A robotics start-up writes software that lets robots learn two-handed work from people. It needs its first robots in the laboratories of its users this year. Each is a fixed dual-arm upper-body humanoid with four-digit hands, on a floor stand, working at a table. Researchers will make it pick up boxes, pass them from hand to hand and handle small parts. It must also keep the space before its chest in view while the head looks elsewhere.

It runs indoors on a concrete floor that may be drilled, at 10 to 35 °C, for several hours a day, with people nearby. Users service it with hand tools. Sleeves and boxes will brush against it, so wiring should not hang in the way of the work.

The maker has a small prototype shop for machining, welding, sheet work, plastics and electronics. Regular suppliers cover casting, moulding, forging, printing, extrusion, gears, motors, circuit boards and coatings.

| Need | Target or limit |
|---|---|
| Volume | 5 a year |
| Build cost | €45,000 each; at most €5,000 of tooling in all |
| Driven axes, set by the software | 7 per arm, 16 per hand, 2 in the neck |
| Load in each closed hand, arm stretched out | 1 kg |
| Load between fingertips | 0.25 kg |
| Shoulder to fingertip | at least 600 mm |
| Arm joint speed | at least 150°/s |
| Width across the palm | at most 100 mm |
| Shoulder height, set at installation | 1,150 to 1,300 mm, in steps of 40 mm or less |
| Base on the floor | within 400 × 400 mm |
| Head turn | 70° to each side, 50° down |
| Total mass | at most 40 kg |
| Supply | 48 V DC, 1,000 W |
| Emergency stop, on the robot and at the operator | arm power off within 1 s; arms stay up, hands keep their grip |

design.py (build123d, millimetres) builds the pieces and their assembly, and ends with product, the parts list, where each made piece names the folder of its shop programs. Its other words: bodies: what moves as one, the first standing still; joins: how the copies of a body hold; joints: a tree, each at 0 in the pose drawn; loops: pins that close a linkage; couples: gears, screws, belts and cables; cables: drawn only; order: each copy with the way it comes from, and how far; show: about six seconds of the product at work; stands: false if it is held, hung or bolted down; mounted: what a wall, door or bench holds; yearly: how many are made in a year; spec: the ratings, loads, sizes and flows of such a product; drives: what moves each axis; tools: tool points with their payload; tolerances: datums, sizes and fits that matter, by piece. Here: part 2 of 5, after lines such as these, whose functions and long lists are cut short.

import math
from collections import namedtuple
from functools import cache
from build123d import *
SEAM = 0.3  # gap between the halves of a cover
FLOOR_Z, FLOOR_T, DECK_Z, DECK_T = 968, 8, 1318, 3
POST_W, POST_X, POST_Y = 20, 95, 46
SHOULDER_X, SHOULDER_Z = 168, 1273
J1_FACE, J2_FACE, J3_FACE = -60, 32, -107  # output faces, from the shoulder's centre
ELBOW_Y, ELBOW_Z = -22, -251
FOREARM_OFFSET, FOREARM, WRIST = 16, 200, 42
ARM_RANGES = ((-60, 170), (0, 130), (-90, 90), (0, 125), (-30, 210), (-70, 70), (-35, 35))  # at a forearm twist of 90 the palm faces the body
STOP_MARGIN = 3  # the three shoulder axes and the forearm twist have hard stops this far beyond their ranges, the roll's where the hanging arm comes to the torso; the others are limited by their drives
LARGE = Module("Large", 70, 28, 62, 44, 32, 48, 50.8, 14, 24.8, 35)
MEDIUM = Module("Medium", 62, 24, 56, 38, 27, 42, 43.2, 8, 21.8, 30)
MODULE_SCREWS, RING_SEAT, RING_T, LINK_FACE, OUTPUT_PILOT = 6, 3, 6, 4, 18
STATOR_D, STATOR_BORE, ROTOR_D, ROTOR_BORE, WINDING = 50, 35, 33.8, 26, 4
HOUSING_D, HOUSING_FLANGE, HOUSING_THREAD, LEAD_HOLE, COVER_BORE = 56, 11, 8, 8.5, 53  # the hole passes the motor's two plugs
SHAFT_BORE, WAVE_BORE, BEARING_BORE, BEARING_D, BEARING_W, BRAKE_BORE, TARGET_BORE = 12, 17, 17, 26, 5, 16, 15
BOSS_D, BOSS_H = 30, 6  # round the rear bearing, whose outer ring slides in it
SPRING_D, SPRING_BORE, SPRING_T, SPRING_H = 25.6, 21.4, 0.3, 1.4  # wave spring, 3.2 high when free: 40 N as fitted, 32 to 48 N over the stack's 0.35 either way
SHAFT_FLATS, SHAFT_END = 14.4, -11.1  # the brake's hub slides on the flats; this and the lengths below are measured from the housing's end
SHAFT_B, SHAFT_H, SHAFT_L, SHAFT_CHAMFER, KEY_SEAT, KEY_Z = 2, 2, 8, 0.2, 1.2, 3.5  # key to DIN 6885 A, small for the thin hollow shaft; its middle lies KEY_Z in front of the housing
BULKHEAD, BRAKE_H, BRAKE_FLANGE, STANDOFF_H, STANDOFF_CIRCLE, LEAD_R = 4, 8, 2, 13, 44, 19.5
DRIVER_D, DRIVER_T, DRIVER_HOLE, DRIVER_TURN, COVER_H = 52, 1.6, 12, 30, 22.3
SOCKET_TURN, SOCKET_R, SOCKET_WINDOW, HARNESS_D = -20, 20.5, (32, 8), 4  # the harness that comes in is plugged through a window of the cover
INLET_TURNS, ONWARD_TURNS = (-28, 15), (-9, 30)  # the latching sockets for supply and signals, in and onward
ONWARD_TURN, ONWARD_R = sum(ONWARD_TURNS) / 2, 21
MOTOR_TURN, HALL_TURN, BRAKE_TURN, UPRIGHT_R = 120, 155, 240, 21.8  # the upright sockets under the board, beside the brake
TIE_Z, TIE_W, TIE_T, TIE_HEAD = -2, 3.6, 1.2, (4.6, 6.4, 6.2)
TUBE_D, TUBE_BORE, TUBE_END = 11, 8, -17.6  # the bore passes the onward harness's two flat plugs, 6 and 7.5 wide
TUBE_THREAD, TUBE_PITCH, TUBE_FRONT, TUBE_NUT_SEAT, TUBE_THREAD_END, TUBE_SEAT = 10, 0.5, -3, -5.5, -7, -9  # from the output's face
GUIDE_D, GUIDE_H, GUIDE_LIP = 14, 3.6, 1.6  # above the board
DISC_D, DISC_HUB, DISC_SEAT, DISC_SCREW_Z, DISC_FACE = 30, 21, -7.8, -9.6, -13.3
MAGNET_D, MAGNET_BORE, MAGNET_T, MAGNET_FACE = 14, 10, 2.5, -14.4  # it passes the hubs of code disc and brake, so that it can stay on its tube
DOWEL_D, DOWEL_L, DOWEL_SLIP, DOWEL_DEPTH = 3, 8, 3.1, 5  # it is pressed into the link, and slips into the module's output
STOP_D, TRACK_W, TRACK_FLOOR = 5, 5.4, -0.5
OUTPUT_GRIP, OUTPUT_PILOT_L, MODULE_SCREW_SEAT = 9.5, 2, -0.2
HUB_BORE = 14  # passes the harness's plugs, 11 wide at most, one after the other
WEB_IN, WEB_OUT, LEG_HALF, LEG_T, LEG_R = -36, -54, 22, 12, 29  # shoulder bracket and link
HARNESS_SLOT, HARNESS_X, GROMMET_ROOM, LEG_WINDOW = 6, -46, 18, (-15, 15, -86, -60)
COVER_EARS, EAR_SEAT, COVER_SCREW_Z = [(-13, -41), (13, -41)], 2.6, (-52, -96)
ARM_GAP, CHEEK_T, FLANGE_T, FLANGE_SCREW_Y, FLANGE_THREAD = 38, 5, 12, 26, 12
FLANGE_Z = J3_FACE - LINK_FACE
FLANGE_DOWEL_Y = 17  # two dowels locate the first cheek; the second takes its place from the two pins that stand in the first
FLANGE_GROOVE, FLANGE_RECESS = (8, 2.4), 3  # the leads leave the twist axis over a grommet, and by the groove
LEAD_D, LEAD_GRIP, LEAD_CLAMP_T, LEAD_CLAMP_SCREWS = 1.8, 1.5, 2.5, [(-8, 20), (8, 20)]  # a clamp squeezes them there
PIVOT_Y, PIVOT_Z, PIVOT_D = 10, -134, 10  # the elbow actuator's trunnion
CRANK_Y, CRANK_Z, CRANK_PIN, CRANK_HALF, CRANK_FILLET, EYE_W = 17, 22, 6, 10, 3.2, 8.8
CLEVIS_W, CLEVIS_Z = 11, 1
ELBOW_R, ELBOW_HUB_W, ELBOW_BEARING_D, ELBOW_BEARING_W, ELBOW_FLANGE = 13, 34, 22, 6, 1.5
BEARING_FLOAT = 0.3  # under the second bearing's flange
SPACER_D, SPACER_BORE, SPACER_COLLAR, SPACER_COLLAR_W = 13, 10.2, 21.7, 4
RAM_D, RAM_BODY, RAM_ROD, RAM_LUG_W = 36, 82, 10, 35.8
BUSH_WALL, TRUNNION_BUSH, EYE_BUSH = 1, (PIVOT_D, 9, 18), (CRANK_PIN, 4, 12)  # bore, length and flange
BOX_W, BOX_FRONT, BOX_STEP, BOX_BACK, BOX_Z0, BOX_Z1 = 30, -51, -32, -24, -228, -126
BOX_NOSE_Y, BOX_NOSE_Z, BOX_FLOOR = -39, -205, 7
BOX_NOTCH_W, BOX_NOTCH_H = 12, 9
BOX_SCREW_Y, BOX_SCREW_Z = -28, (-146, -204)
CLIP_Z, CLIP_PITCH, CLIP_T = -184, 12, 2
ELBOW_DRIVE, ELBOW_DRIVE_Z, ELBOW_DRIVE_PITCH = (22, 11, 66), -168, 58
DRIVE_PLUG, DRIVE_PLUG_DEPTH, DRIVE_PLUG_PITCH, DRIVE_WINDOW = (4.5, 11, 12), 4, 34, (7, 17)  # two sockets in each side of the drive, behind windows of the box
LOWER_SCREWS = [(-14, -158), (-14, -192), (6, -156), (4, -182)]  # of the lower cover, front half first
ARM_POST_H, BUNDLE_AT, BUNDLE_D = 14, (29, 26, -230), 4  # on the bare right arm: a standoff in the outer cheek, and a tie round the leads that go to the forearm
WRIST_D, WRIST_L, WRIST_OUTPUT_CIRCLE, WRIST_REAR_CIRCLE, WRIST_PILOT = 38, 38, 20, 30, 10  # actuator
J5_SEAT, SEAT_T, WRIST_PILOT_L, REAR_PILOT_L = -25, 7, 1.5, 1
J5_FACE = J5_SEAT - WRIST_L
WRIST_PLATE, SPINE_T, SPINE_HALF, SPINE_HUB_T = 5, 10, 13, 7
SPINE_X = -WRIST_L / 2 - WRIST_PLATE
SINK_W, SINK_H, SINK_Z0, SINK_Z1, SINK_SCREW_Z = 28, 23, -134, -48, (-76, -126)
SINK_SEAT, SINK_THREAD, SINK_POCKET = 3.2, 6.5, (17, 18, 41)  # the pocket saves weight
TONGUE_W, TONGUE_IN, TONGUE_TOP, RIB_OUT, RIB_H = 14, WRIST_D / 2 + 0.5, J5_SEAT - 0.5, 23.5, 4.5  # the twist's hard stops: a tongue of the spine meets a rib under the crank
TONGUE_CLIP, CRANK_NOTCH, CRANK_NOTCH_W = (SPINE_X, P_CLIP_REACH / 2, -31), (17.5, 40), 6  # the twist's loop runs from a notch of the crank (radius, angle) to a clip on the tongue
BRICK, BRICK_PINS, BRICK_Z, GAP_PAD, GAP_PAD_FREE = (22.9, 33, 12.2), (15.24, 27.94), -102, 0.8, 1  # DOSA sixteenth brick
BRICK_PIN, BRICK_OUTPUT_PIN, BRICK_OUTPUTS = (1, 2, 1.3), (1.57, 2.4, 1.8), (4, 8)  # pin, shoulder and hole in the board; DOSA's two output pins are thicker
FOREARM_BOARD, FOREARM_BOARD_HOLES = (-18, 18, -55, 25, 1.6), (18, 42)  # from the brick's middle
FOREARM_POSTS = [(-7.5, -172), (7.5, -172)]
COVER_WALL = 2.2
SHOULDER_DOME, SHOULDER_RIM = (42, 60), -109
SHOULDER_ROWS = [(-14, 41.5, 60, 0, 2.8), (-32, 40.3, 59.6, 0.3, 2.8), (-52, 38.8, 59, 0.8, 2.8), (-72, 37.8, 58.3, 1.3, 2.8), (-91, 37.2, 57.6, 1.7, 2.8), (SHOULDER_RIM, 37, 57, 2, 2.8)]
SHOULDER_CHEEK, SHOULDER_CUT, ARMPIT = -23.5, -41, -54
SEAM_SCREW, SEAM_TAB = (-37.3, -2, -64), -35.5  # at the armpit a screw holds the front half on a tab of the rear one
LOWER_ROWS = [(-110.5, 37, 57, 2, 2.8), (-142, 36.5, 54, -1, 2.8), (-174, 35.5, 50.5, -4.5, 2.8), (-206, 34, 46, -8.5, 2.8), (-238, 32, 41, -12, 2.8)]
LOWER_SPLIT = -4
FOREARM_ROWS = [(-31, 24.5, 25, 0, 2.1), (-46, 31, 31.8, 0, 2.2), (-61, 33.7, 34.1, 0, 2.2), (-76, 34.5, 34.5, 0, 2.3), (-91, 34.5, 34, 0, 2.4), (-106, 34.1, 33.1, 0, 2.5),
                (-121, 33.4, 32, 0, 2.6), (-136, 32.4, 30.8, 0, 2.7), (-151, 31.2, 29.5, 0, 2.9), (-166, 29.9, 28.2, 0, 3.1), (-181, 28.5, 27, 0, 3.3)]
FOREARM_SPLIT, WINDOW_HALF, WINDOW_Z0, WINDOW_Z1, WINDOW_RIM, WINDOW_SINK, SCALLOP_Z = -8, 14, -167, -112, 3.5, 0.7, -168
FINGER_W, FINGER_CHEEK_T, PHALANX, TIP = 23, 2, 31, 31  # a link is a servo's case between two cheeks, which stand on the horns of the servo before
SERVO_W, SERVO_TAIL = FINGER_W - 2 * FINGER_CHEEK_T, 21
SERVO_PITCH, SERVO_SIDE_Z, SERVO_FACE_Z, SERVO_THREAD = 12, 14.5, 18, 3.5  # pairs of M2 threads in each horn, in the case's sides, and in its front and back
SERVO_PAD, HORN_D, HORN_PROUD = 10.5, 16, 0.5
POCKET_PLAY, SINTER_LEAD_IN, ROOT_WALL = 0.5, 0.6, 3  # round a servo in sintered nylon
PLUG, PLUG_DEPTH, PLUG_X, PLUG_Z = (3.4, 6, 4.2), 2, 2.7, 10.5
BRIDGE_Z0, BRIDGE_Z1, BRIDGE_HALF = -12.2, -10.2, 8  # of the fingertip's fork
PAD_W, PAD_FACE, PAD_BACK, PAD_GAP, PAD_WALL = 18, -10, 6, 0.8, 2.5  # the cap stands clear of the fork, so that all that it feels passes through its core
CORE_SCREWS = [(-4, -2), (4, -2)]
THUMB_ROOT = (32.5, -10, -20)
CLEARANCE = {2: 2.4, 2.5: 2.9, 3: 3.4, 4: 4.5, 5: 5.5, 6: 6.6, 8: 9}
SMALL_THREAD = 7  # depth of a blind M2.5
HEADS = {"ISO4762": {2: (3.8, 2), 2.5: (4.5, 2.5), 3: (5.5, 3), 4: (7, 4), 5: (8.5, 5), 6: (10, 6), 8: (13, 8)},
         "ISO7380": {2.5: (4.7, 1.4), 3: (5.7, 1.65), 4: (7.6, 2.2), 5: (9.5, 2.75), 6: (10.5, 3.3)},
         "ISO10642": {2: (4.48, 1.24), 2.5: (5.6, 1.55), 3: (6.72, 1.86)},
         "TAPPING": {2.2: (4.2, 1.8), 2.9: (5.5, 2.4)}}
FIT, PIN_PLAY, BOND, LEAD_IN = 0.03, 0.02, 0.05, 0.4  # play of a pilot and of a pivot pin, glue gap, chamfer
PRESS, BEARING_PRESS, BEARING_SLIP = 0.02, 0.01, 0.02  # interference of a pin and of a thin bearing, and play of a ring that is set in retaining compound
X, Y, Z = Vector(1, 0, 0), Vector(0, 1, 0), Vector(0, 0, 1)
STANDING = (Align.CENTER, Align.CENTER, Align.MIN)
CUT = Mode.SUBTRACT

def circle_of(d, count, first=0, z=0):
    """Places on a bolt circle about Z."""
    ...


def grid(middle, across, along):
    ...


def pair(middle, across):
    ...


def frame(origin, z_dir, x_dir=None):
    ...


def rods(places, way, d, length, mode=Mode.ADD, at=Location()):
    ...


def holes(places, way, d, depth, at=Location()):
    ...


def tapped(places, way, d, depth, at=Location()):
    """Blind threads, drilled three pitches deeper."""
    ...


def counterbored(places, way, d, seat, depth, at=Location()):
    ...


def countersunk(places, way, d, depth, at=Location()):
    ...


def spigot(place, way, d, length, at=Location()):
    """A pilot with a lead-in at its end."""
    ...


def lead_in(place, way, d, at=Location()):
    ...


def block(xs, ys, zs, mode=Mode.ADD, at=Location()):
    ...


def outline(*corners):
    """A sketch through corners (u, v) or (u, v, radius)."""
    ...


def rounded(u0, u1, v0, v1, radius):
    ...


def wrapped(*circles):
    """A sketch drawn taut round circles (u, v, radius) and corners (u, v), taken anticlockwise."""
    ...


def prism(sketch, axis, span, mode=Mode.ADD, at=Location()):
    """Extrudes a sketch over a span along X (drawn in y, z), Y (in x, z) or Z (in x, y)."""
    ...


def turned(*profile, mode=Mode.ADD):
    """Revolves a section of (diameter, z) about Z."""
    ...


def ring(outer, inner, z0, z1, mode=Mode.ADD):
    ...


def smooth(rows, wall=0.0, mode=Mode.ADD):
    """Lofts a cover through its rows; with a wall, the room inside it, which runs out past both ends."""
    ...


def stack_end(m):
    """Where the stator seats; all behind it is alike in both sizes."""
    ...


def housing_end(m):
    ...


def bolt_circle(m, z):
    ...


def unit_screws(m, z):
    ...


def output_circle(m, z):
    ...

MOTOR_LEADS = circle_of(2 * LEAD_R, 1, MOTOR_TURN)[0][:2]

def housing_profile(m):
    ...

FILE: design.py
def make_housing(m):
    (outside, inside), end = housing_profile(m), housing_end(m)
    with BuildPart() as housing:
        turned(*outside, *inside[::-1])
        ring(STATOR_D - 2, BOSS_D, end + BULKHEAD, end + BOSS_H, CUT)  # room for the windings
        tapped(bolt_circle(m, -m.body), -Z, 3, HOUSING_THREAD)
        tapped(unit_screws(m, -m.body), -Z, 2.5, HOUSING_THREAD)
        holes(circle_of(STANDOFF_CIRCLE, 3, 60, end), Z, 2.5, BULKHEAD)  # M2.5
        holes([(*MOTOR_LEADS, end)], Z, LEAD_HOLE, BULKHEAD)
    return housing.part


def make_wave_spring():
    rise, turns = (SPRING_H - SPRING_T) / 2, [math.radians(10 * k) for k in range(36)]
    rims = [Edge.make_spline([(d / 2 * math.cos(t), d / 2 * math.sin(t), rise * (1 + math.cos(3 * t))) for t in turns], periodic=True) for d in (SPRING_BORE, SPRING_D)]
    with BuildPart() as spring:
        extrude(Face.make_surface_from_curves(*rims), amount=SPRING_T, dir=Z)
    return spring.part


def shaft_profile(m):
    collar, end, seat = -m.body - 3, housing_end(m), housing_end(m) + SPRING_H
    outside = [(WAVE_BORE - 0.8, 11 - m.body), (WAVE_BORE - PIN_PLAY, 10.2 - m.body), (WAVE_BORE - PIN_PLAY, collar), (ROTOR_BORE + 2, collar), (ROTOR_BORE + 2, collar - 2), (ROTOR_BORE - FIT, collar - 2),
               (ROTOR_BORE - FIT, stack_end(m) - 1.6), (ROTOR_BORE - 0.8, stack_end(m) - 2), (19.5, stack_end(m) - 2), (19.5, seat + BEARING_W), (BEARING_BORE + BEARING_PRESS, seat + BEARING_W), (BEARING_BORE + BEARING_PRESS, seat),
               (BRAKE_BORE - FIT, seat - 0.5), (BRAKE_BORE - FIT, end + DISC_SEAT), (TARGET_BORE - FIT, end + DISC_SEAT), (TARGET_BORE - FIT, end + SHAFT_END + 0.5), (TARGET_BORE - 1, end + SHAFT_END)]
    return outside, [(SHAFT_BORE, outside[0][1]), (SHAFT_BORE, outside[-1][1])]


def key_place(m):
    return WAVE_BORE / 2 - KEY_SEAT, 0, KEY_Z - m.body


def make_rotor_shaft(m):
    outside, inside = shaft_profile(m)
    with BuildPart() as shaft:
        turned(*outside, *inside[::-1])
        with BuildSketch(Plane.YZ.offset(key_place(m)[0])):
            with Locations(key_place(m)[1:]):
                SlotOverall(SHAFT_L, SHAFT_B, rotation=90)
        extrude(amount=SHAFT_H, mode=CUT)
        for side in (-1, 1):
            block((side * SHAFT_FLATS / 2, side * BRAKE_BORE), (-BRAKE_BORE, BRAKE_BORE), (housing_end(m) + SHAFT_END, housing_end(m)), CUT)
    return shaft.part


def make_stator(m):
    with BuildPart() as stack:
        ring(STATOR_D, STATOR_BORE, 0, m.stack)
        with PolarLocations(STATOR_BORE / 2, 18):
            Box(2.4, 1.2, m.stack, align=STANDING, mode=CUT)  # slot mouths
    return stack.part


def make_windings(m):
    with BuildPart() as windings:
        for z, way in ((0, -1), (m.stack, 1)):
            turned((37.6, z), (46, z), (46, z + way * (WINDING - 1.2)), (43.6, z + way * WINDING), (40, z + way * WINDING), (37.6, z + way * (WINDING - 1.2)))
    return windings.part


def make_rotor(m):
    with BuildPart() as rotor:
        ring(ROTOR_D, ROTOR_BORE, -2, m.stack + 2)
        with Locations((0, 0, -2)), PolarLocations(ROTOR_D / 2, 20):
            Box(4, 0.5, m.stack + 4, align=STANDING, mode=CUT)  # between the magnets
    return rotor.part


def make_brake_body():
    """Flange, coil and armature; the flange backs the wave spring. From here on z = 0 is the housing's end."""
    with BuildPart() as brake:
        turned((20, 0), (STATOR_D, 0), (STATOR_D, -BRAKE_FLANGE), (37, -BRAKE_FLANGE), (37, -BRAKE_H), (DISC_HUB + 1.4, -BRAKE_H), (DISC_HUB + 1.4, -3.6), (34, -3.6), (34, -1.4), (20, -1.4))
        holes(circle_of(STANDOFF_CIRCLE, 3, 60), -Z, 2.7, BRAKE_FLANGE)
        prism(rounded(LEAD_R - 0.8, STATOR_D, -LEAD_HOLE / 2, LEAD_HOLE / 2, 2), "Z", (-BRAKE_FLANGE, 0), CUT, Rot(Z=MOTOR_TURN))  # the motor's leads
    return brake.part


def make_brake_disc():
    with BuildPart() as disc:
        turned((0, -0.6), (19, -0.6), (19, -1.55), (33, -1.55), (33, -3.45), (19, -3.45), (19, 1 - BRAKE_H), (0, 1 - BRAKE_H))
        with BuildSketch():
            Circle(BRAKE_BORE / 2)
            Rectangle(SHAFT_FLATS + 2 * FIT, BRAKE_BORE, mode=Mode.INTERSECT)
        extrude(amount=-BRAKE_H, mode=CUT)
    return disc.part


BOARD_Z = -BRAKE_FLANGE - STANDOFF_H


def make_rotor_target():
    """The code track lies on its rim, round the output's magnet; its set screw bears on a flat of the shaft."""
    with BuildPart() as target:
        turned((TARGET_BORE, DISC_SEAT), (DISC_HUB, DISC_SEAT), (DISC_HUB, DISC_FACE + 1), (DISC_D, DISC_FACE + 1), (DISC_D, DISC_FACE), (MAGNET_D + 2, DISC_FACE), (MAGNET_D + 2, SHAFT_END), (TARGET_BORE, SHAFT_END))
        holes([(0, 0, DISC_SCREW_Z)], X, 2, DISC_HUB)
    return target.part


def make_output_target():
    with BuildPart() as target:
        ring(MAGNET_D, MAGNET_BORE, MAGNET_FACE, MAGNET_FACE + MAGNET_T)
    return target.part


def tube_profile(m):
    shoulder, end = housing_end(m) + MAGNET_FACE + MAGNET_T, housing_end(m) + TUBE_END
    outside = [(TUBE_THREAD - 2 * LEAD_IN, TUBE_FRONT), (TUBE_THREAD, TUBE_FRONT - LEAD_IN), (TUBE_THREAD, TUBE_SEAT), (TUBE_D, TUBE_SEAT), (TUBE_D, shoulder), (MAGNET_BORE - FIT, shoulder),
               (MAGNET_BORE - FIT, end + 0.3), (MAGNET_BORE - 0.6, end)]
    return outside, [(TUBE_BORE + 0.6, TUBE_FRONT), (TUBE_BORE, TUBE_FRONT - 0.3), (TUBE_BORE, end + 0.3), (TUBE_BORE + 0.6, end)]


def make_cable_tube(m):
    """A nut draws its shoulder against the output. Its far end runs in the guide, next to the output's magnet; it keeps the leads off the rotor."""
    outside, inside = tube_profile(m)
    with BuildPart() as tube:
        turned(*outside, *inside[::-1])
    return tube.part


GUIDE_OUTSIDE = [(DRIVER_HOLE - 0.6, 0.2 - DRIVER_T), (DRIVER_HOLE - 2 * BOND, 0.5 - DRIVER_T), (DRIVER_HOLE - 2 * BOND, 0), (GUIDE_D, 0), (GUIDE_D, GUIDE_H, 1)]
GUIDE_INSIDE = [(MAGNET_BORE + 0.6, 0.2 - DRIVER_T), (MAGNET_BORE, 0.5 - DRIVER_T), (MAGNET_BORE, GUIDE_LIP), (TUBE_BORE, GUIDE_LIP), (TUBE_BORE, GUIDE_H, 1.8)]


def make_tube_guide():
    """Bonded into the driver board, it keeps the board's angle sensor true to the tube. Its round lip stands still, and holds the leads off the tube's rim."""
    with BuildPart() as guide:
        turned(*GUIDE_OUTSIDE, *GUIDE_INSIDE[::-1])
    return guide.part


DRIVER_AT = frame((0, 0, BOARD_Z), -Z, X) * Rot(Z=-DRIVER_TURN)


def on_driver(x, y):
    """A place of the module as it lies on the board."""
    return tuple((DRIVER_AT.inverse() * Pos(x, y)).position)[:2]


def make_driver_board():
    with BuildPart() as board:
        ring(DRIVER_D, DRIVER_HOLE, 0, DRIVER_T)
        holes([on_driver(x, y) for x, y, _ in circle_of(STANDOFF_CIRCLE, 3, 60)], Z, CLEARANCE[2.5], DRIVER_T)
    return board.part


COVER_SEAT = BOARD_Z - DRIVER_T - 2.4


def make_module_cover():
    wall, (width, height) = 1.4 - COVER_H, SOCKET_WINDOW
    with BuildPart() as cover:
        turned((COVER_BORE, 1.7), (HOUSING_D, 1.7), (HOUSING_D, -COVER_H, 2), (0, -COVER_H), (0, wall), (COVER_BORE, wall))
        rods(circle_of(STANDOFF_CIRCLE, 3, 60, BOARD_Z - DRIVER_T), -Z, 6, 1.2)
        rods(circle_of(STANDOFF_CIRCLE, 3, 60, COVER_SEAT + 1.2), -Z, 7.2, COVER_H + COVER_SEAT)
        counterbored(circle_of(STANDOFF_CIRCLE, 3, 60, -COVER_H), Z, 2.5, COVER_H + COVER_SEAT, 6)
        prism(wrapped((0, 0, 5), (10, 0, 7)), "Z", (-COVER_H, wall), CUT, Rot(Z=ONWARD_TURN))  # the onward leads arch over the guide here
        prism(rounded(-width / 2, width / 2, BOARD_Z - DRIVER_T, BOARD_Z - DRIVER_T + height, 2), "X", (21, 30), CUT, Rot(Z=sum(INLET_TURNS) / 2))
    return cover.part


TIED_R = (HOUSING_D + HARNESS_D) / 2


def make_cable_tie():
    """Drawn tight round a module's cover and the harness that comes in."""
    with BuildPart() as tie:
        for grow, mode in ((TIE_T, Mode.ADD), (0, CUT)):
            prism(wrapped((0, 0, HOUSING_D / 2 + grow), (TIED_R, 0, HARNESS_D / 2 + grow)), "Z", (-TIE_W / 2, TIE_W / 2), mode)
        with Locations(Rot(Z=-150) * Pos((HOUSING_D + TIE_HEAD[0]) / 2, 0)):
            Box(*TIE_HEAD)
    return tie.part


def make_bundle_tie():
    with BuildPart() as tie:
        turned((BUNDLE_D, -1.25), (BUNDLE_D + 2, -1.25), (BUNDLE_D + 2, 1.25), (BUNDLE_D, 1.25))
        block((BUNDLE_D / 2, BUNDLE_D / 2 + 3.6), (-2.2, 2.2), (-2.2, 2.2))
        block((BUNDLE_D / 2, BUNDLE_D / 2 + 14), (-0.5, 0.5), (-1.25, 1.25))
    return tie.part


def track_half(travel):
    return (travel[1] - travel[0]) / 2 + STOP_MARGIN


def module_seat(m, at, thick, travel):
    """A module's bore and screws in a ring, and the track of its stop pin, which ends at the hard stops."""
    top, half = thick - RING_SEAT, track_half(travel)
    holes([(0, 0, -RING_SEAT)], Z, m.pilot + FIT, thick, at)
    lead_in((0, 0, -RING_SEAT), Z, m.pilot + FIT, at)
    counterbored(bolt_circle(m, top), -Z, 3, top - MODULE_SCREW_SEAT, thick, at)
    with BuildSketch() as track:
        SlotArc(CenterArc((0, 0), m.stop_r, -half, 2 * half, mode=Mode.PRIVATE), TRACK_W)
    prism(track.sketch, "Z", (TRACK_FLOOR, top), CUT, at)


def output_hub(m, at, face):
    """The boss and pilot with which a link sits on a module's output."""
    rods([(0, 0, 0)], Z, m.flange, face, at=at)
    spigot((0, 0, 0), -Z, OUTPUT_PILOT, OUTPUT_PILOT_L, at)


def output_holes(m, at, top):
    counterbored(output_circle(m, top), -Z, 4, top - OUTPUT_GRIP, top, at)
    holes([(0, 0, -OUTPUT_PILOT_L)], Z, HUB_BORE, top + OUTPUT_PILOT_L, at)
    holes([(m.output_circle / 2, 0, 0)], Z, DOWEL_D - PRESS, DOWEL_L / 2, at)


# ================================================================ shoulder
J1_OUTPUT = frame((J1_FACE, 0, 0), X, Y)
J2_SEAT, J2_OUTPUT = frame((0, J2_FACE, 0), Y, X), frame((0, J2_FACE, 0), Y, -Z)
J3_SEAT = frame((0, 0, J3_FACE), -Z, -Y)
PLATE_T, PLATE_SEAT, PLATE_HALF, PLATE_SCREWS = 8, 3.2, DECK_Z - SHOULDER_Z, grid((0, 0), 62, 2 * POST_Y)
J1_STOP = 90 - sum(ARM_RANGES[0]) / 2  # the stop pin's angle from the dowel; there is a hole for each arm
J2_STOP = 90 - sum(ARM_RANGES[1]) / 2
LEG_Y, HARNESS_FLOOR = J2_FACE + LINK_FACE, HARNESS_X - HARNESS_SLOT / 2 - 1


def stop_place(m, angle, z):
    return m.stop_r * math.cos(math.radians(angle)), m.stop_r * math.sin(math.radians(angle)), z


def make_shoulder_plate():
    with BuildPart() as plate:
        prism(rounded(-PLATE_HALF, PLATE_HALF, -POST_Y - 7, POST_Y + 7, 6), "Z", (-RING_SEAT, PLATE_T - RING_SEAT))
        module_seat(LARGE, Location(), PLATE_T, ARM_RANGES[0])
        counterbored([(*p, PLATE_T - RING_SEAT) for p in PLATE_SCREWS], -Z, 5, PLATE_SEAT, PLATE_T)
    return plate.part


def make_shoulder_bracket():
    back = J2_FACE + RING_T - RING_SEAT
    with BuildPart() as bracket:
        prism(wrapped((0, 0, LEG_HALF), (back, -LEG_HALF), (back, LEG_HALF)), "X", (WEB_OUT, WEB_IN))
        prism(wrapped((0, 0, LARGE.od / 2 + 0.3), (WEB_OUT, LEG_HALF), (WEB_OUT, -LEG_HALF)), "Y", (back - RING_T, back))
        output_hub(LARGE, J1_OUTPUT, WEB_OUT - J1_FACE)
        output_holes(LARGE, J1_OUTPUT, WEB_IN - J1_FACE)
        holes([stop_place(LARGE, a, WEB_OUT - J1_FACE) for a in (J1_STOP, -J1_STOP)], Z, STOP_D - PRESS, WEB_IN - WEB_OUT, J1_OUTPUT)
        holes([(HARNESS_FLOOR, 0, 0)], X, GROMMET_ROOM, WEB_IN - HARNESS_FLOOR)
        module_seat(LARGE, J2_SEAT, RING_T, ARM_RANGES[1])
        prism(wrapped((HARNESS_X, 0, HARNESS_SLOT / 2), (WEB_IN + 1, -HARNESS_SLOT / 2), (WEB_IN + 1, HARNESS_SLOT / 2)), "Y", (-LEG_HALF - 1, 0), CUT)  # the harness leaves to the front
    return bracket.part


def make_shoulder_link():
    back, foot = LEG_Y + LEG_T, J3_FACE - RING_T + RING_SEAT
    (left, ear), (right, _) = COVER_EARS
    with BuildPart() as link:
        prism(wrapped((0, 0, LEG_R), (-LEG_HALF, foot + 18), (LEG_HALF, foot + 18)), "Y", (LEG_Y, back))
        block((-LEG_HALF, LEG_HALF), (LEG_Y, back), (foot, foot + 18))
        block((-LEG_HALF, LEG_HALF), (LEG_Y - 2, back), (foot, foot + RING_T))
        prism(wrapped((0, 0, 32.2), (LEG_HALF, LEG_Y - 2), (-LEG_HALF, LEG_Y - 2), (0, 0, 32.2), (left, ear, 5), (right, ear, 5)), "Z", (foot, foot + RING_T))
        prism(rounded(*LEG_WINDOW, 6), "Y", (LEG_Y, back), CUT)
        output_hub(LARGE, J2_OUTPUT, LINK_FACE)
        output_holes(LARGE, J2_OUTPUT, back - J2_FACE)
        holes([stop_place(LARGE, a, LINK_FACE) for a in (J2_STOP, -J2_STOP)], Z, STOP_D - PRESS, LEG_T, J2_OUTPUT)
        module_seat(MEDIUM, J3_SEAT, RING_T, ARM_RANGES[2])
        counterbored([(*p, foot) for p in COVER_EARS], Z, 3, EAR_SEAT, RING_T)
        holes([(0, back, z) for z in COVER_SCREW_Z], -Y, 3, LEG_T)  # M3
    return link.part


@cache
def shoulder_skin(wall):
    """A dome that is round about the roll axis, on a sleeve that narrows toward the twist axis."""
    radius, half = SHOULDER_DOME
    rises = [math.sin(math.radians(a)) for a in (82, 70, 56, 42, 28, 14, 0)]
    dome = [((radius - wall) * h, wall + (radius - wall) * math.sqrt(1 - h * h), wall + (half - wall) * (1 - h ** 2.8) ** (1 / 2.8), 0, 2.8 - 0.5 * h) for h in rises]
    with BuildPart() as skin:
        smooth(dome + SHOULDER_ROWS, wall)
    return skin.part


def shoulder_shell():
    add(shoulder_skin(0))
    add(shoulder_skin(COVER_WALL), mode=CUT)
    prism(outline((-60, ARMPIT), (-20, ARMPIT), (-12, SHOULDER_CUT), (0, SHOULDER_CUT), (0, 9), (60, 9), (60, 60), (-60, 60)), "Y", (SHOULDER_CHEEK, 80), CUT)  # the bracket swings here
    block((-60, 60), (J2_FACE - 6, 80), (SHOULDER_CUT, 60), CUT)


def make_shoulder_front_cover(side):
    top = J3_FACE + RING_SEAT
    with BuildPart() as cover:
        shoulder_shell()
        block((-60, 60), (2 - SEAM / 2, 80), (-120, 60), CUT)
        for x, y in COVER_EARS:
            prism(wrapped((x, y, 4), (x - 2, -52.4), (x + 2, -52.4)), "Z", (top, top + 10))
        holes([(*p, top) for p in COVER_EARS], Z, 2.3, 9)
        rods([SEAM_SCREW], X, 7, SEAM_TAB - SEAM_SCREW[0])
        counterbored([Vector(SEAM_SCREW) - X * 3], X, 2, 3, 6)
        if side < 0:
            mirror(about=Plane.YZ, mode=Mode.REPLACE)
    return cover.part


REAR_COVER_SEAT = LEG_Y + LEG_T + 4


def make_shoulder_rear_cover(side):
    with BuildPart() as cover:
        shoulder_shell()
        block((-60, 60), (-80, 2 + SEAM / 2), (-120, 60), CUT)
        rods([(0, LEG_Y + LEG_T, z) for z in COVER_SCREW_Z], Y, 10, 10.2)
        counterbored([(0, REAR_COVER_SEAT + 10, z) for z in COVER_SCREW_Z], -Y, 3, 10, 14)
        x, y, z = SEAM_SCREW
        prism(wrapped((y, z, 3.5), (y + 11, z, 3.5)), "X", (SEAM_TAB, SEAM_TAB + 5.5))
        block((x, SEAM_TAB), (2 + SEAM / 2, y + 11), (z - 3.5, z + 3.5))
        holes([(SEAM_TAB, y, z)], X, 1.75, 6)
        if side < 0:
            mirror(about=Plane.YZ, mode=Mode.REPLACE)
    return cover.part


# ================================================================ upper arm and elbow
FLANGE_SCREWS = [(y, FLANGE_Z - FLANGE_T / 2) for y in (-FLANGE_SCREW_Y, FLANGE_SCREW_Y)]
FLANGE_DOWELS = [(y, FLANGE_Z - FLANGE_T / 2) for y in (-FLANGE_DOWEL_Y, FLANGE_DOWEL_Y)]
CHEEK_X = ARM_GAP / 2 + CHEEK_T


def make_twist_flange():
    half, bottom, (width, depth) = FLANGE_SCREW_Y + 6, FLANGE_Z - FLANGE_T, FLANGE_GROOVE
    with BuildPart() as flange:
        prism(rounded(-ARM_GAP / 2, ARM_GAP / 2, -half, half, 2), "Z", (bottom, FLANGE_Z))
        output_hub(MEDIUM._replace(flange=MEDIUM.flange - 1), J3_SEAT, LINK_FACE)
        output_holes(MEDIUM, J3_SEAT, LINK_FACE + FLANGE_T)
        holes([stop_place(MEDIUM, 0, LINK_FACE)], Z, STOP_D - PRESS, FLANGE_T, J3_SEAT)
        block((-width / 2, width / 2), (0, half), (bottom, bottom + depth), CUT)
        holes([(0, 0, bottom)], Z, GROMMET_ROOM, FLANGE_RECESS)
        tapped([(*p, bottom) for p in LEAD_CLAMP_SCREWS], Z, 2.5, SMALL_THREAD)
        for side in (-1, 1):
            tapped([(side * ARM_GAP / 2, *p) for p in FLANGE_SCREWS], -X * side, 6, FLANGE_THREAD)
        holes([(ARM_GAP / 2, *p) for p in FLANGE_DOWELS], -X, DOWEL_D - PRESS, DOWEL_L / 2)
    return flange.part


def make_lead_clamp():
    """Closes the twist flange's groove, whose underside is z = 0; its rib grips the leads"""
    (width, depth), (_, (x, y)), end = FLANGE_GROOVE, LEAD_CLAMP_SCREWS, FLANGE_SCREW_Y + 6
    with BuildPart() as clamp:
        prism(outline((y - 3, 0), (y - 3, -LEAD_CLAMP_T), (end, -LEAD_CLAMP_T), (end, 0, 2)), "X", (-x - 3.5, x + 3.5))
        prism(outline((y - 2.5, 0), (y + 5, 0), (y + 3.5, depth - LEAD_GRIP, 1), (y - 1, depth - LEAD_GRIP, 1)), "X", (0.25 - width / 2, width / 2 - 0.25))
        holes(LEAD_CLAMP_SCREWS, -Z, CLEARANCE[2.5], LEAD_CLAMP_T)
    return clamp.part


def make_upper_arm_cheek():
    """Drawn flat: its x is the arm's y, its y the arm's z."""
    half, top = FLANGE_SCREW_Y + 7, FLANGE_Z - 0.2
    with BuildPart() as cheek:
        prism(wrapped((3 - half, top - 3, 3), (ELBOW_Y, ELBOW_Z, ELBOW_R), (half - 6, top - 6, 6)), "Z", (0, CHEEK_T))
        holes([(ELBOW_Y, ELBOW_Z), (PIVOT_Y, PIVOT_Z)], Z, PIVOT_D, CHEEK_T)
        holes(FLANGE_SCREWS, Z, CLEARANCE[6], CHEEK_T)
        holes(FLANGE_DOWELS, Z, DOWEL_SLIP, CHEEK_T)
        holes([(BOX_SCREW_Y, z) for z in BOX_SCREW_Z], Z, CLEARANCE[3], CHEEK_T)
        holes(LOWER_SCREWS, Z, 3, CHEEK_T)  # M3
    return cheek.part


ELBOW_PIN_L = 2 * CHEEK_X - 0.5  # short, so that its screw clamps the cheeks to the bearings' inner rings
TRUNNION_PIN_L = 2 * CHEEK_X + 0.4  # long, so that its screw leaves the actuator free to swing; it is pressed into one cheek, so that only the bushes turn on it
PIN_THREAD, WASHER_T = 11, 1


def pin_profile(length, pressed):
    seat = [(PIVOT_D - PIN_PLAY, -CHEEK_T), (PIVOT_D + PRESS, 0.3 - CHEEK_T), (PIVOT_D + PRESS, 0)] if pressed else [(PIVOT_D - PIN_PLAY, 0)]
    return [(PIVOT_D - 1, -length), (PIVOT_D - PIN_PLAY, 0.5 - length), *seat, (15, 0), (15, 1.5), (14, 2)]


def make_pivot_pin(length, pressed):
    with BuildPart() as pin:
        turned((0, -length), *pin_profile(length, pressed), (0, 2))
        tapped([(0, 0, -length)], Z, 5, PIN_THREAD)
    return pin.part


SPACER_L = ARM_GAP - 2 * (ELBOW_BEARING_W + 0.5)
SPACER_OUTSIDE = [(SPACER_D, 0), (SPACER_D, SPACER_L - 1 - SPACER_COLLAR_W), (SPACER_COLLAR, SPACER_L - 1 - SPACER_COLLAR_W), (SPACER_COLLAR, SPACER_L - 1), (SPACER_D, SPACER_L - 1), (SPACER_D, SPACER_L)]


def make_elbow_spacer():
    """Its collar keeps it in the middle of the hub until the pin has entered."""
    with BuildPart() as spacer:
        turned((SPACER_BORE, 0), *SPACER_OUTSIDE, (SPACER_BORE, SPACER_L))
    return spacer.part


def make_elbow_bearing_outer():
    """z = 0 is the hub's face."""
    with BuildPart() as outer:
        turned((15.6, ELBOW_FLANGE), (25, ELBOW_FLANGE), (25, 0), (ELBOW_BEARING_D, 0), (ELBOW_BEARING_D, ELBOW_FLANGE - ELBOW_BEARING_W), (15.6, ELBOW_FLANGE - ELBOW_BEARING_W), (15.6, -2.5), (14, -1.5), (15.6, -0.5))
    return outer.part


def make_elbow_bearing_inner():
    with BuildPart() as inner:
        turned((PIVOT_D, ELBOW_FLANGE + 0.5), (15.5, ELBOW_FLANGE + 0.5), (15.5, -0.45), (13.9, -1.5), (15.5, -2.55), (15.5, ELBOW_FLANGE - ELBOW_BEARING_W), (PIVOT_D, ELBOW_FLANGE - ELBOW_BEARING_W))
    return inner.part


def make_ram_case():
    """Hangs from its trunnion; the motor's rotor is the nut of a roller screw."""
    with BuildPart() as case:
        turned((0, -6), (RAM_D - 2, -6), (RAM_D, -10), (RAM_D, 6 - RAM_BODY), (RAM_D - 10, -RAM_BODY), (RAM_ROD + 0.1, -RAM_BODY), (RAM_ROD + 0.1, -12), (0, -12))
        prism(wrapped((0, 0, 9), (-9, -8), (9, -8)), "X", (-RAM_LUG_W / 2, RAM_LUG_W / 2))
        holes([(-ARM_GAP, 0, 0)], X, PIVOT_D + 2 * BUSH_WALL - PRESS, 2 * ARM_GAP)
    return case.part


def make_ram_rod():
    with BuildPart() as rod:
        rods([(0, 0, 8)], Z, RAM_ROD, RAM_BODY - 10)
        prism(wrapped((0, 0, 6.5), (4, 9), (-4, 9)), "X", (-EYE_W / 2, EYE_W / 2))
        holes([(-EYE_W, 0, 0)], X, CRANK_PIN + 2 * BUSH_WALL - PRESS, 2 * EYE_W)
    return rod.part


BOX_POCKET = BOX_FRONT + BOX_FLOOR
BOX_ROOM, BOX_NOTCH = (-12, 12, BOX_Z0 + 16, BOX_Z1 - 6, 4.5), (-BOX_NOTCH_W / 2, BOX_NOTCH_W / 2, BOX_Z1 - BOX_NOTCH_H, BOX_Z1 + 8, 3.3)
BOX_THREAD, BOX_DRIVE_SCREWS = 4, [(0, BOX_POCKET, ELBOW_DRIVE_Z + k * ELBOW_DRIVE_PITCH / 2) for k in (-1, 1)]
BOX_CLIP_SCREWS = [(k * CLIP_PITCH / 2, BOX_FRONT, CLIP_Z) for k in (-1, 1)]
DRIVE_PLUG_Y, DRIVE_PLUG_Z = BOX_POCKET + ELBOW_DRIVE[1] / 2, [ELBOW_DRIVE_Z + k * DRIVE_PLUG_PITCH / 2 for k in (1, -1)]


def make_driver_box():
    """Ties the two cheeks together, and is the heat sink of the elbow's servo drive."""
    with BuildPart() as box:
        prism(outline((BOX_BACK, BOX_Z1), (BOX_FRONT, BOX_Z1), (BOX_FRONT, BOX_NOSE_Z), (BOX_NOSE_Y, BOX_Z0), (BOX_BACK, BOX_Z0)), "X", (-ARM_GAP / 2, ARM_GAP / 2))
        for side in (-1, 1):
            block((side * BOX_W / 2, side * ARM_GAP), (BOX_FRONT, BOX_STEP), (BOX_Z0, BOX_Z1), CUT)
            holes([(side * ARM_GAP / 2, BOX_SCREW_Y, z) for z in BOX_SCREW_Z], -X * side, 3, BOX_FLOOR)  # M3
        prism(rounded(*BOX_ROOM), "Y", (BOX_POCKET, BOX_BACK), CUT)
        prism(rounded(*BOX_NOTCH), "Y", (BOX_FRONT, BOX_BACK), CUT)
        with BuildSketch(Plane.YZ):
            with Locations(*[(DRIVE_PLUG_Y, z) for z in DRIVE_PLUG_Z]):
                SlotOverall(*DRIVE_WINDOW[::-1], rotation=90)
        extrude(amount=BOX_W / 2, both=True, mode=CUT)
        tapped(BOX_DRIVE_SCREWS, -Y, 2, BOX_THREAD)
        holes(BOX_CLIP_SCREWS, Y, 2.5, BOX_FLOOR)  # M2.5
    return box.part


def make_elbow_drive():
    """Supply and bus come in and go on by the sockets at -X; those at +X are the motor's and the encoder's."""
    (width, height, length), (thick, wide, _) = ELBOW_DRIVE, DRIVE_PLUG
    with BuildPart() as drive:
        prism(rounded(-width / 2, width / 2, -length / 2, length / 2, 2), "Y", (0, 3))
        block((-width / 2, width / 2), (3, height), (8 - length / 2, length / 2 - 8))
        holes([(0, 0, k * ELBOW_DRIVE_PITCH / 2) for k in (-1, 1)], Y, CLEARANCE[2], 3)
        with Locations(*[(x, height / 2, z) for x, z in grid((0, 0), width - DRIVE_PLUG_DEPTH, DRIVE_PLUG_PITCH)]):
            Box(DRIVE_PLUG_DEPTH, thick, wide, mode=CUT)
    return drive.part


def make_plug(size, depth):
    """z = 0 is the socket's mouth."""
    thick, wide, length = size
    with BuildPart() as plug:
        block((-thick / 2 - PRESS, thick / 2 + PRESS), (-wide / 2, wide / 2), (-depth, length - depth))
        chamfer(plug.edges().group_by(Axis.Z)[0], 0.3)
    return plug.part


def make_cover_clip():
    with BuildPart() as clip:
        prism(rounded(-12, 12, -6, 6, 1.5), "Z", (0, CLIP_T))
        holes(pair((0, 0), CLIP_PITCH), Z, CLEARANCE[2.5], CLIP_T)
    return clip.part


WRIST_REAR = circle_of(WRIST_REAR_CIRCLE, 4, 0)
CRANK_SCREWS = [(x, y + FOREARM_OFFSET, J5_SEAT + SEAT_T) for x, y, _ in WRIST_REAR[:3]]


HUB_FACES = {1: ELBOW_HUB_W / 2, -1: BEARING_FLOAT - ELBOW_HUB_W / 2}  # the first bearing is pressed in to its flange; the second slides in until it meets the spacer, and is glued there
HUB_SEATS = {1: ELBOW_BEARING_D - PRESS, -1: ELBOW_BEARING_D + BEARING_SLIP}
CRANK_NOTCHES = [Pos(0, FOREARM_OFFSET, J5_SEAT) * Rot(Z=turn) for turn in (CRANK_NOTCH[1], 180 - CRANK_NOTCH[1])]

def twist_rib():
    """What the spine's tongue leaves free of a ring about the twist axis."""
    free = math.radians(180 - track_half(ARM_RANGES[4]))
    apex, reach = -TONGUE_W / 2 / math.sin(free), 2 * RIB_OUT
    with BuildSketch() as rib:
        Circle(RIB_OUT)
        Circle(TONGUE_IN, mode=CUT)
        add(outline((0, apex), *[(side * reach * math.sin(free), apex - reach * math.cos(free)) for side in (-1, 1)]), mode=Mode.INTERSECT)
    return rib.sketch


def make_elbow_crank():
    top, half, lobe, front, hub = J5_SEAT + SEAT_T, ELBOW_HUB_W / 2, 7.5, -8, ELBOW_R
    with BuildPart() as crank:
        prism(wrapped((0, FOREARM_OFFSET, 23), (HUB_FACES[-1], front), (HUB_FACES[1], front)), "Z", (J5_SEAT, top))
        for span, rear in ((HUB_FACES.values(), [(7, top)]), ((-CRANK_HALF, CRANK_HALF), [(CRANK_Y + lobe, top), (CRANK_Y, CRANK_Z, lobe)])):
            with BuildSketch() as flank:
                add(wrapped((0, 0, hub), (front, top), *rear))
                add(outline((front, top - 1), (rear[0][0] + 5.5, top - 1), (rear[0][0] + 5.5, top), (front, top)))
                fillet(flank.vertices().sort_by_distance((*rear[0], 0))[0], CRANK_FILLET)
            prism(flank.sketch, "X", span)
        for side, face in HUB_FACES.items():
            lead_in((face, 0, 0), -X * side, HUB_SEATS[side])
        spigot((0, FOREARM_OFFSET, J5_SEAT), -Z, WRIST_PILOT, REAR_PILOT_L)
        prism(twist_rib(), "Z", (J5_SEAT - RIB_H, J5_SEAT), at=Pos(0, FOREARM_OFFSET))
        for at in CRANK_NOTCHES:  # the twist actuator's leads leave its back here
            prism(wrapped((CRANK_NOTCH[0], 0, CRANK_NOTCH_W / 2), (RIB_OUT + 3, 0, CRANK_NOTCH_W / 2)), "Z", (0, SEAT_T), CUT, at)
        block((-CLEVIS_W / 2, CLEVIS_W / 2), (-20, 40), (CLEVIS_Z, 40), CUT)
        holes([(-half, 0, 0)], X, HUB_SEATS[1], ELBOW_HUB_W)
        holes([(HUB_FACES[-1], 0, 0)], X, HUB_SEATS[-1], ELBOW_BEARING_W)
        holes([(-CRANK_HALF, CRANK_Y, CRANK_Z)], X, CRANK_PIN - PRESS, 2 * CRANK_HALF)
        holes(CRANK_SCREWS, -Z, CLEARANCE[3], SEAT_T)
    return crank.part


LOWER_SEAT = CHEEK_X + 3


def posts(rows, places, way, d):
    """Posts that run from the places into the wall of a cover."""
    with BuildPart(mode=Mode.PRIVATE) as part:
        rods(places, way, d, 60)
        smooth(rows, COVER_WALL / 2, Mode.INTERSECT)
    return part.part


def make_lower_cover(way):
    """Only the left arm wears it; way is -1 for the front half."""
    places = LOWER_SCREWS[:2] if way < 0 else LOWER_SCREWS[2:]
    with BuildPart() as cover:
        smooth(LOWER_ROWS)
        smooth(LOWER_ROWS, COVER_WALL, CUT)
        add(posts(LOWER_ROWS, [(CHEEK_X, *p) for p in places], X, 9))
        counterbored([(LOWER_SEAT + 12, *p) for p in places], -X, 3, 12, 15)
        prism(outline((-70, -203), (-30, -208, 30), (-6, -218, 40), (40, -236), (40, -260), (-70, -260)), "X", (-50, 50), CUT)  # the forearm folds in here
        prism(rounded(-19, 19, -240, CLIP_Z + 11, 5), "Y", (-70, -30), CUT)
        block((-50, 50), (LOWER_SPLIT + way * SEAM / 2, -way * 80), (-260, -100), CUT)
    return cover.part


# ================================================================ forearm and wrist
def make_wrist_case():
    with BuildPart() as case:
        turned((0, 1.2 - WRIST_L), (WRIST_PILOT, 1.2 - WRIST_L), (WRIST_PILOT, -WRIST_L), (WRIST_D - 1, -WRIST_L), (WRIST_D, 0.5 - WRIST_L), (WRIST_D, -2), (WRIST_D - 1, -1.5),
               (30.1, -1.5), (30.1, -4.5), (27.1, -6), (30.1, -7.5), (30.1, -10.1), (0, -10.1))
        holes([(x, y, -WRIST_L) for x, y, _ in WRIST_REAR], Z, 3, 7)
    return case.part


WRIST_OUTPUT = circle_of(WRIST_OUTPUT_CIRCLE, 4, 45)


def make_wrist_output():
    with BuildPart() as output:
        turned((0, -1.7), (WRIST_PILOT, -1.7), (WRIST_PILOT, 0), (30, 0), (30, -4.45), (27, -6), (30, -7.55), (30, -10), (0, -10))
        holes(WRIST_OUTPUT, -Z, 3, 7)
    return output.part


J6_FRAME = frame((WRIST_L / 2, 0, 0), X, Y + Z)
J7_FRAME = frame((0, -WRIST_L / 2, 0), -Y, X + Z)
J6_OUTPUT, J7_OUTPUT = frame((WRIST_L / 2, 0, 0), X, Y), frame((0, -WRIST_L / 2, -WRIST), -Y, X)
BRICK_SEAT = frame((SPINE_X + SPINE_T, 0, BRICK_Z), X, Y)
FOREARM_STANDOFFS = grid((0, 0), *FOREARM_BOARD_HOLES)


def make_forearm_spine():
    hub, inner = J5_FACE - SPINE_HUB_T, SPINE_X + SPINE_T
    with BuildPart() as spine:
        prism(wrapped((0, 0, 15.5), (inner + 2, SPINE_HALF), (inner + 2, -SPINE_HALF)), "Z", (hub, J5_FACE))
        block((SPINE_X, inner + 2), (-SPINE_HALF, SPINE_HALF), (hub, J5_FACE))
        block((SPINE_X, inner), (-SPINE_HALF, SPINE_HALF), (30 - FOREARM, hub))
        prism(wrapped((0, -FOREARM, WRIST_D / 2), (SPINE_HALF, 30 - FOREARM), (-SPINE_HALF, 30 - FOREARM)), "X", (SPINE_X, inner))
        block((SPINE_X + WRIST_PLATE, inner), (-30, 30), (-FOREARM - 30, 21 - FOREARM), CUT)
        flank = [(SPINE_HALF, J5_FACE), (TONGUE_W / 2, J5_FACE + 12, 8), (TONGUE_W / 2, TONGUE_TOP)]
        prism(outline(*flank, *[(-y, *rest) for y, *rest in flank[::-1]]), "X", (SPINE_X, -TONGUE_IN))
        holes([TONGUE_CLIP], X, 3, SPINE_T)  # M3
        spigot((0, 0, J5_FACE), Z, WRIST_PILOT, WRIST_PILOT_L)
        spigot((SPINE_X + WRIST_PLATE, 0, -FOREARM), X, WRIST_PILOT, REAR_PILOT_L)
        holes([(x, y, J5_FACE) for x, y, _ in WRIST_OUTPUT], -Z, CLEARANCE[3], SPINE_HUB_T)
        countersunk([(x, y, -WRIST_L - WRIST_PLATE) for x, y, _ in WRIST_REAR], Z, 3, WRIST_PLATE, Pos(0, 0, -FOREARM) * J6_FRAME)
        counterbored([(inner, 0, z) for z in SINK_SCREW_Z], -X, 3, SINK_SEAT, SPINE_T)
        holes(FOREARM_STANDOFFS, -Z, 2.5, SPINE_T, BRICK_SEAT)  # M2.5
        holes([(inner, *p) for p in FOREARM_POSTS], -X, CLEARANCE[3], SPINE_T)
    return spine.part


SINK_FLOOR, SINK_MIDDLE = SPINE_X - SINK_POCKET[0], sum(SINK_SCREW_Z) / 2


def make_converter_sink():
    outer, (_, width, length) = SPINE_X - SINK_H, SINK_POCKET
    with BuildPart() as sink:
        prism(outline((SPINE_X, SINK_Z1), (outer + 6, SINK_Z1), (outer, SINK_Z1 - 6), (outer, SINK_Z0 + 12), (outer + 9, SINK_Z0), (SPINE_X, SINK_Z0)), "Y", (-SINK_W / 2, SINK_W / 2))
        prism(rounded(-width / 2, width / 2, SINK_MIDDLE - length / 2, SINK_MIDDLE + length / 2, 4.5), "X", (SINK_FLOOR, SPINE_X), CUT)
        tapped([(SPINE_X, 0, z) for z in SINK_SCREW_Z], -X, 3, SINK_THREAD)
    return sink.part


BRICK_PIN_PLACES = [(k * BRICK_PINS[0] / 2, row * BRICK_PINS[1] / 2) for row, ks in ((1, (-1, 0, 1)), (-1, (1, 0.5, 0, -0.5, -1))) for k in ks]  # pins 1 to 8, seen from their ends
BRICK_PIN_SIZES = [BRICK_OUTPUT_PIN if number in BRICK_OUTPUTS else BRICK_PIN for number, _ in enumerate(BRICK_PIN_PLACES, 1)]


def make_hand_converter():
    """Stands on its base plate; the board seats on the shoulders of its pins."""
    width, length, height = BRICK
    with BuildPart() as brick:
        prism(rounded(-width / 2, width / 2, -length / 2, length / 2, 1.5), "Z", (0, height - 1.5))
        for at, (pin, shoulder, _) in zip(BRICK_PIN_PLACES, BRICK_PIN_SIZES):
            rods([at], Z, shoulder, height)
            rods([at], Z, pin, height + 3)
    return brick.part


def make_gap_pad():
    """Drawn free; the standoffs set how far the converter squeezes it."""
    width, length, _ = BRICK
    with BuildPart() as pad:
        Box(width - 1, length - 1, GAP_PAD_FREE, align=STANDING)
    return pad.part


def make_forearm_board():
    with BuildPart() as board:
        block(FOREARM_BOARD[:2], FOREARM_BOARD[2:4], (0, FOREARM_BOARD[4]))
        holes(FOREARM_STANDOFFS, Z, CLEARANCE[2.5], FOREARM_BOARD[4])
        for at, (_, _, hole) in zip(BRICK_PIN_PLACES, BRICK_PIN_SIZES):
            holes([at], Z, hole, FOREARM_BOARD[4])
    return board.part


def make_wrist_bracket(side):
    """Joins the outputs of the pitch and yaw actuators."""
    inner, outer, near, far = WRIST_L / 2, WRIST_L / 2 + WRIST_PLATE, -16, -31
    with BuildPart() as bracket:
        prism(wrapped((0, 0, 15), (-outer, near), (-outer, far), (-8, far + 8, 8)), "X", (inner, outer))
        prism(wrapped((0, -WRIST, 15), (outer, far), (outer, near), (8, near - 8, 8)), "Y", (-outer, -inner))
        for at in (J6_OUTPUT, J7_OUTPUT):
            spigot((0, 0, 0), -Z, WRIST_PILOT, WRIST_PILOT_L, at)
            countersunk([(x, y, WRIST_PLATE) for x, y, _ in WRIST_OUTPUT], -Z, 3, WRIST_PLATE, at)
        if side < 0:
            mirror(about=Plane.YZ, mode=Mode.REPLACE)
    return bracket.part


def forearm_shell(way):
    smooth(FOREARM_ROWS)
    smooth(FOREARM_ROWS, COVER_WALL, CUT)
    block((FOREARM_SPLIT + way * SEAM / 2, -way * 60), (-60, 60), (-FOREARM, 0), CUT)
    prism(outline((-19, -183), (-11, SCALLOP_Z, 5), (11, SCALLOP_Z, 5), (19, -183)), "Y", (-60, 60), CUT)  # scallops in which the wrist bends


FOREARM_SEAT = SPINE_X - 2.5
FOREARM_LUGS = [(y, -84) for y in (-23, 23)]


def make_forearm_window_cover():
    with BuildPart() as cover:
        forearm_shell(1)
        feet = [(SPINE_X + SPINE_T, *p) for p in FOREARM_POSTS]
        lugs = [(FOREARM_SPLIT + SEAM / 2, *p) for p in FOREARM_LUGS]
        add(posts(FOREARM_ROWS, feet + lugs, X, 7))
        holes(feet + lugs, X, 2.3, 10)
        prism(rounded(-WINDOW_HALF, WINDOW_HALF, WINDOW_Z0, WINDOW_Z1, 4), "X", (0, 60), CUT)
        with BuildPart(mode=CUT):  # a sunk rim round the window
            prism(rounded(-WINDOW_HALF - WINDOW_RIM, WINDOW_HALF + WINDOW_RIM, WINDOW_Z0 - WINDOW_RIM, WINDOW_Z1 + WINDOW_RIM, 4 + WINDOW_RIM), "X", (0, 60))
            smooth(FOREARM_ROWS, WINDOW_SINK, CUT)
    return cover.part


def make_forearm_spine_cover():
    with BuildPart() as cover:
        forearm_shell(-1)
        lugs = [(FOREARM_SPLIT + SEAM / 2, *p) for p in FOREARM_LUGS]
        add(posts(FOREARM_ROWS, [(SPINE_X, *p) for p in FOREARM_POSTS] + lugs, -X, 8.4))
        counterbored([(FOREARM_SEAT - 10, *p) for p in FOREARM_POSTS], X, 3, 10, 10 + SPINE_X - FOREARM_SEAT)
        counterbored([(x - 30, y, z) for x, y, z in lugs], X, 3, 27, 30)
        prism(rounded(-SINK_W / 2 - 0.6, SINK_W / 2 + 0.6, SINK_Z0 - 0.6, SINK_Z1 + 0.6, 1), "X", (-60, -10), CUT)
        block((-60, -10), (-SINK_W / 2, SINK_W / 2), (SINK_Z1, -20), CUT)  # the leads come in here, beside the spine's tongue
    return cover.part


# ================================================================ hand
THUMB_FRAME = frame(THUMB_ROOT, Y, -X)
ROOT_SOCKETS = {"index": -1, "middle": -1, "ring": 1, "thumb": 1}  # the side of its digit to which a first servo turns its sockets
HORN_SCREWS, SIDE_SCREWS, FACE_SCREWS = (pair((0, z), SERVO_PITCH) for z in (0, SERVO_SIDE_Z, SERVO_FACE_Z))
SERVO_SOCKETS = [frame((x, SERVO_W / 2, PLUG_Z), Y, X) for x in (PLUG_X, -PLUG_X)]  # in and out


def servo_threads(places, axis):
    """Mouths and directions of a pair of threads in two opposite faces."""
    return [(way * SERVO_W / 2 + way.cross(Z) * u + Z * z, -way) for way in (axis, -axis) for u, z in places]


CASE_THREADS, HORN_THREADS = servo_threads(SIDE_SCREWS, X) + servo_threads(FACE_SCREWS, Y), servo_threads(HORN_SCREWS, X)


def make_servo_case():
    """Turns about X, with its tail toward the wrist; the motor, 10 x 12.5, lies across the tail between the threads."""
    half = SERVO_W / 2
    with BuildPart() as case:
        prism(wrapped((0, 0, half), (half - 1, SERVO_TAIL - 1, 1), (1 - half, SERVO_TAIL - 1, 1)), "X", (-half, half))
        for way in (1, -1):
            block((way * (half - HORN_PROUD), way * half), (-half, half), (-half, SERVO_PAD), CUT)
            holes([(way * half, 0, 0)], -X * way, HORN_D + 0.1, SERVO_THREAD + 0.05)
        holes([(-half, 0, 0)], X, 6.06, SERVO_W)
        for mouth, way in CASE_THREADS:
            holes([mouth], way, 2, SERVO_THREAD)
        with Locations(*SERVO_SOCKETS):
            Box(*PLUG[:2], 2 * PLUG_DEPTH, mode=CUT)
    return case.part


def make_servo_output():
    """A steel horn at each end of one shaft."""
    half, back = SERVO_W / 2, SERVO_W / 2 - SERVO_THREAD
    horn = [(back, 3), (back, HORN_D / 2), (half - 0.3, HORN_D / 2), (half, HORN_D / 2 - 0.3), (half, 1)]
    with BuildPart() as output:
        revolve(outline(*horn[::-1], *[(-x, r) for x, r in horn]), Axis.X)
        for mouth, way in HORN_THREADS:
            holes([mouth], way, 2, SERVO_THREAD)
    return output.part


def make_wafer_screw():
    with BuildPart() as screw:
        turned((0, -8), (1.6, -8), (2, -7.8), (2, 0), (7, 0), (7, 0.4), (5, 0.8), (0, 0.8))
    return screw.part


def flare(low, high, mouth):
    """The section of a lead-in that opens toward +Z."""
    return outline((low, mouth - SINTER_LEAD_IN), (high, mouth - SINTER_LEAD_IN), (high + SINTER_LEAD_IN, mouth), (low - SINTER_LEAD_IN, mouth))


def servo_pocket(at):
    """Takes a first servo's tail. Two countersunk screws draw it against the wall at +X and set its angle; the other walls stand clear."""
    half, near, mouth = (SERVO_W + POCKET_PLAY) / 2, SERVO_W / 2, at * Rot(X=180)
    span = (-near - POCKET_PLAY, near)
    block(span, (-half, half), (0, SERVO_TAIL + POCKET_PLAY / 2), CUT, at)
    prism(flare(*span, -SERVO_PAD), "Y", (-half, half), CUT, mouth)
    prism(flare(-half, half, -SERVO_PAD), "X", span, CUT, mouth)
    countersunk([(near + ROOT_WALL, *p) for p in SIDE_SCREWS], -X, 2, ROOT_WALL, at)
    holes([(near + ROOT_WALL, *p) for p in SIDE_SCREWS], X, HEADS["ISO10642"][2][0], 1, at)


def cheek_screws(case_screws):
    return HORN_SCREWS + [(u, z - PHALANX) for u, z in case_screws]


def make_finger_cheek(knuckle):
    """Drawn flat, with its outer face on z = 0. A knuckle's cheeks lie on its front and back, and end short of the sockets."""
    half, end = SERVO_W / 2, (PLUG_Z + PLUG[1] / 2 + 0.5 if knuckle else SERVO_PAD) - PHALANX
    with BuildPart() as cheek:
        prism(wrapped((0, 0, half), (1 - half, end + 1, 1), (half - 1, end + 1, 1)), "Z", (0, FINGER_CHEEK_T))
        countersunk(cheek_screws(FACE_SCREWS if knuckle else SIDE_SCREWS), Z, 2, FINGER_CHEEK_T)
        if knuckle:
            holes([(0, 0)], Z, CLEARANCE[2], FINGER_CHEEK_T)
    return cheek.part


TIP_GAP = SERVO_W + FIT


def make_finger_tip():
    """A fork on the last servo's horns; its bridge carries the sensor."""
    with BuildPart() as tip:
        prism(wrapped((0, 0, SERVO_W / 2), (1 - BRIDGE_HALF, BRIDGE_Z0 + 1, 1), (BRIDGE_HALF - 1, BRIDGE_Z0 + 1, 1)), "X", (-FINGER_W / 2, FINGER_W / 2))
        block((-TIP_GAP / 2, TIP_GAP / 2), (-SERVO_W, SERVO_W), (BRIDGE_Z1, SERVO_W), CUT)
        for way in (1, -1):
            countersunk([(way * FINGER_W / 2, *p) for p in HORN_SCREWS], -X * way, 2, FINGER_CHEEK_T)
        countersunk([(*p, BRIDGE_Z1) for p in CORE_SCREWS], -Z, 2, BRIDGE_Z1 - BRIDGE_Z0)
    return tip.part


def fingertip(inset, top, mode=Mode.ADD):
    """The shape of the cap, or of the core in it."""
    with BuildPart(mode=Mode.PRIVATE) as shape:
        prism(rounded(inset - PAD_W / 2, PAD_W / 2 - inset, PAD_FACE + inset, PAD_BACK - inset, 6 - inset), "Z", (inset - TIP, top))
        fillet(shape.edges().group_by(Axis.Z)[0], 5.5 - inset)
    add(shape.part, mode=mode)


def make_fingertip_sensor():
    """The silicone cap, moulded on the core, which backs all of it."""
    with BuildPart() as cap:
        fingertip(0, BRIDGE_Z0 - PAD_GAP)
        fingertip(PAD_WALL, BRIDGE_Z0, CUT)
    return cap.part


def make_sensor_core():
    with BuildPart() as core:
        fingertip(PAD_WALL, BRIDGE_Z0)
        holes([(*p, BRIDGE_Z0) for p in CORE_SCREWS], -Z, 2, SERVO_THREAD)
    return core.part


THUMB_TOP = THUMB_ROOT[2] + SERVO_W / 2 + ROOT_WALL
THUMB_SIDE, THUMB_LEAD_X = THUMB_ROOT[0] + FINGER_W / 2, THUMB_ROOT[0] - 4.5


def root_seat(name):
    """How a first servo's pocket lies in its digit: a finger's is screwed from the palm, the thumb's from the wrist."""
    return Rot(Z=90 if name == "thumb" else -90)
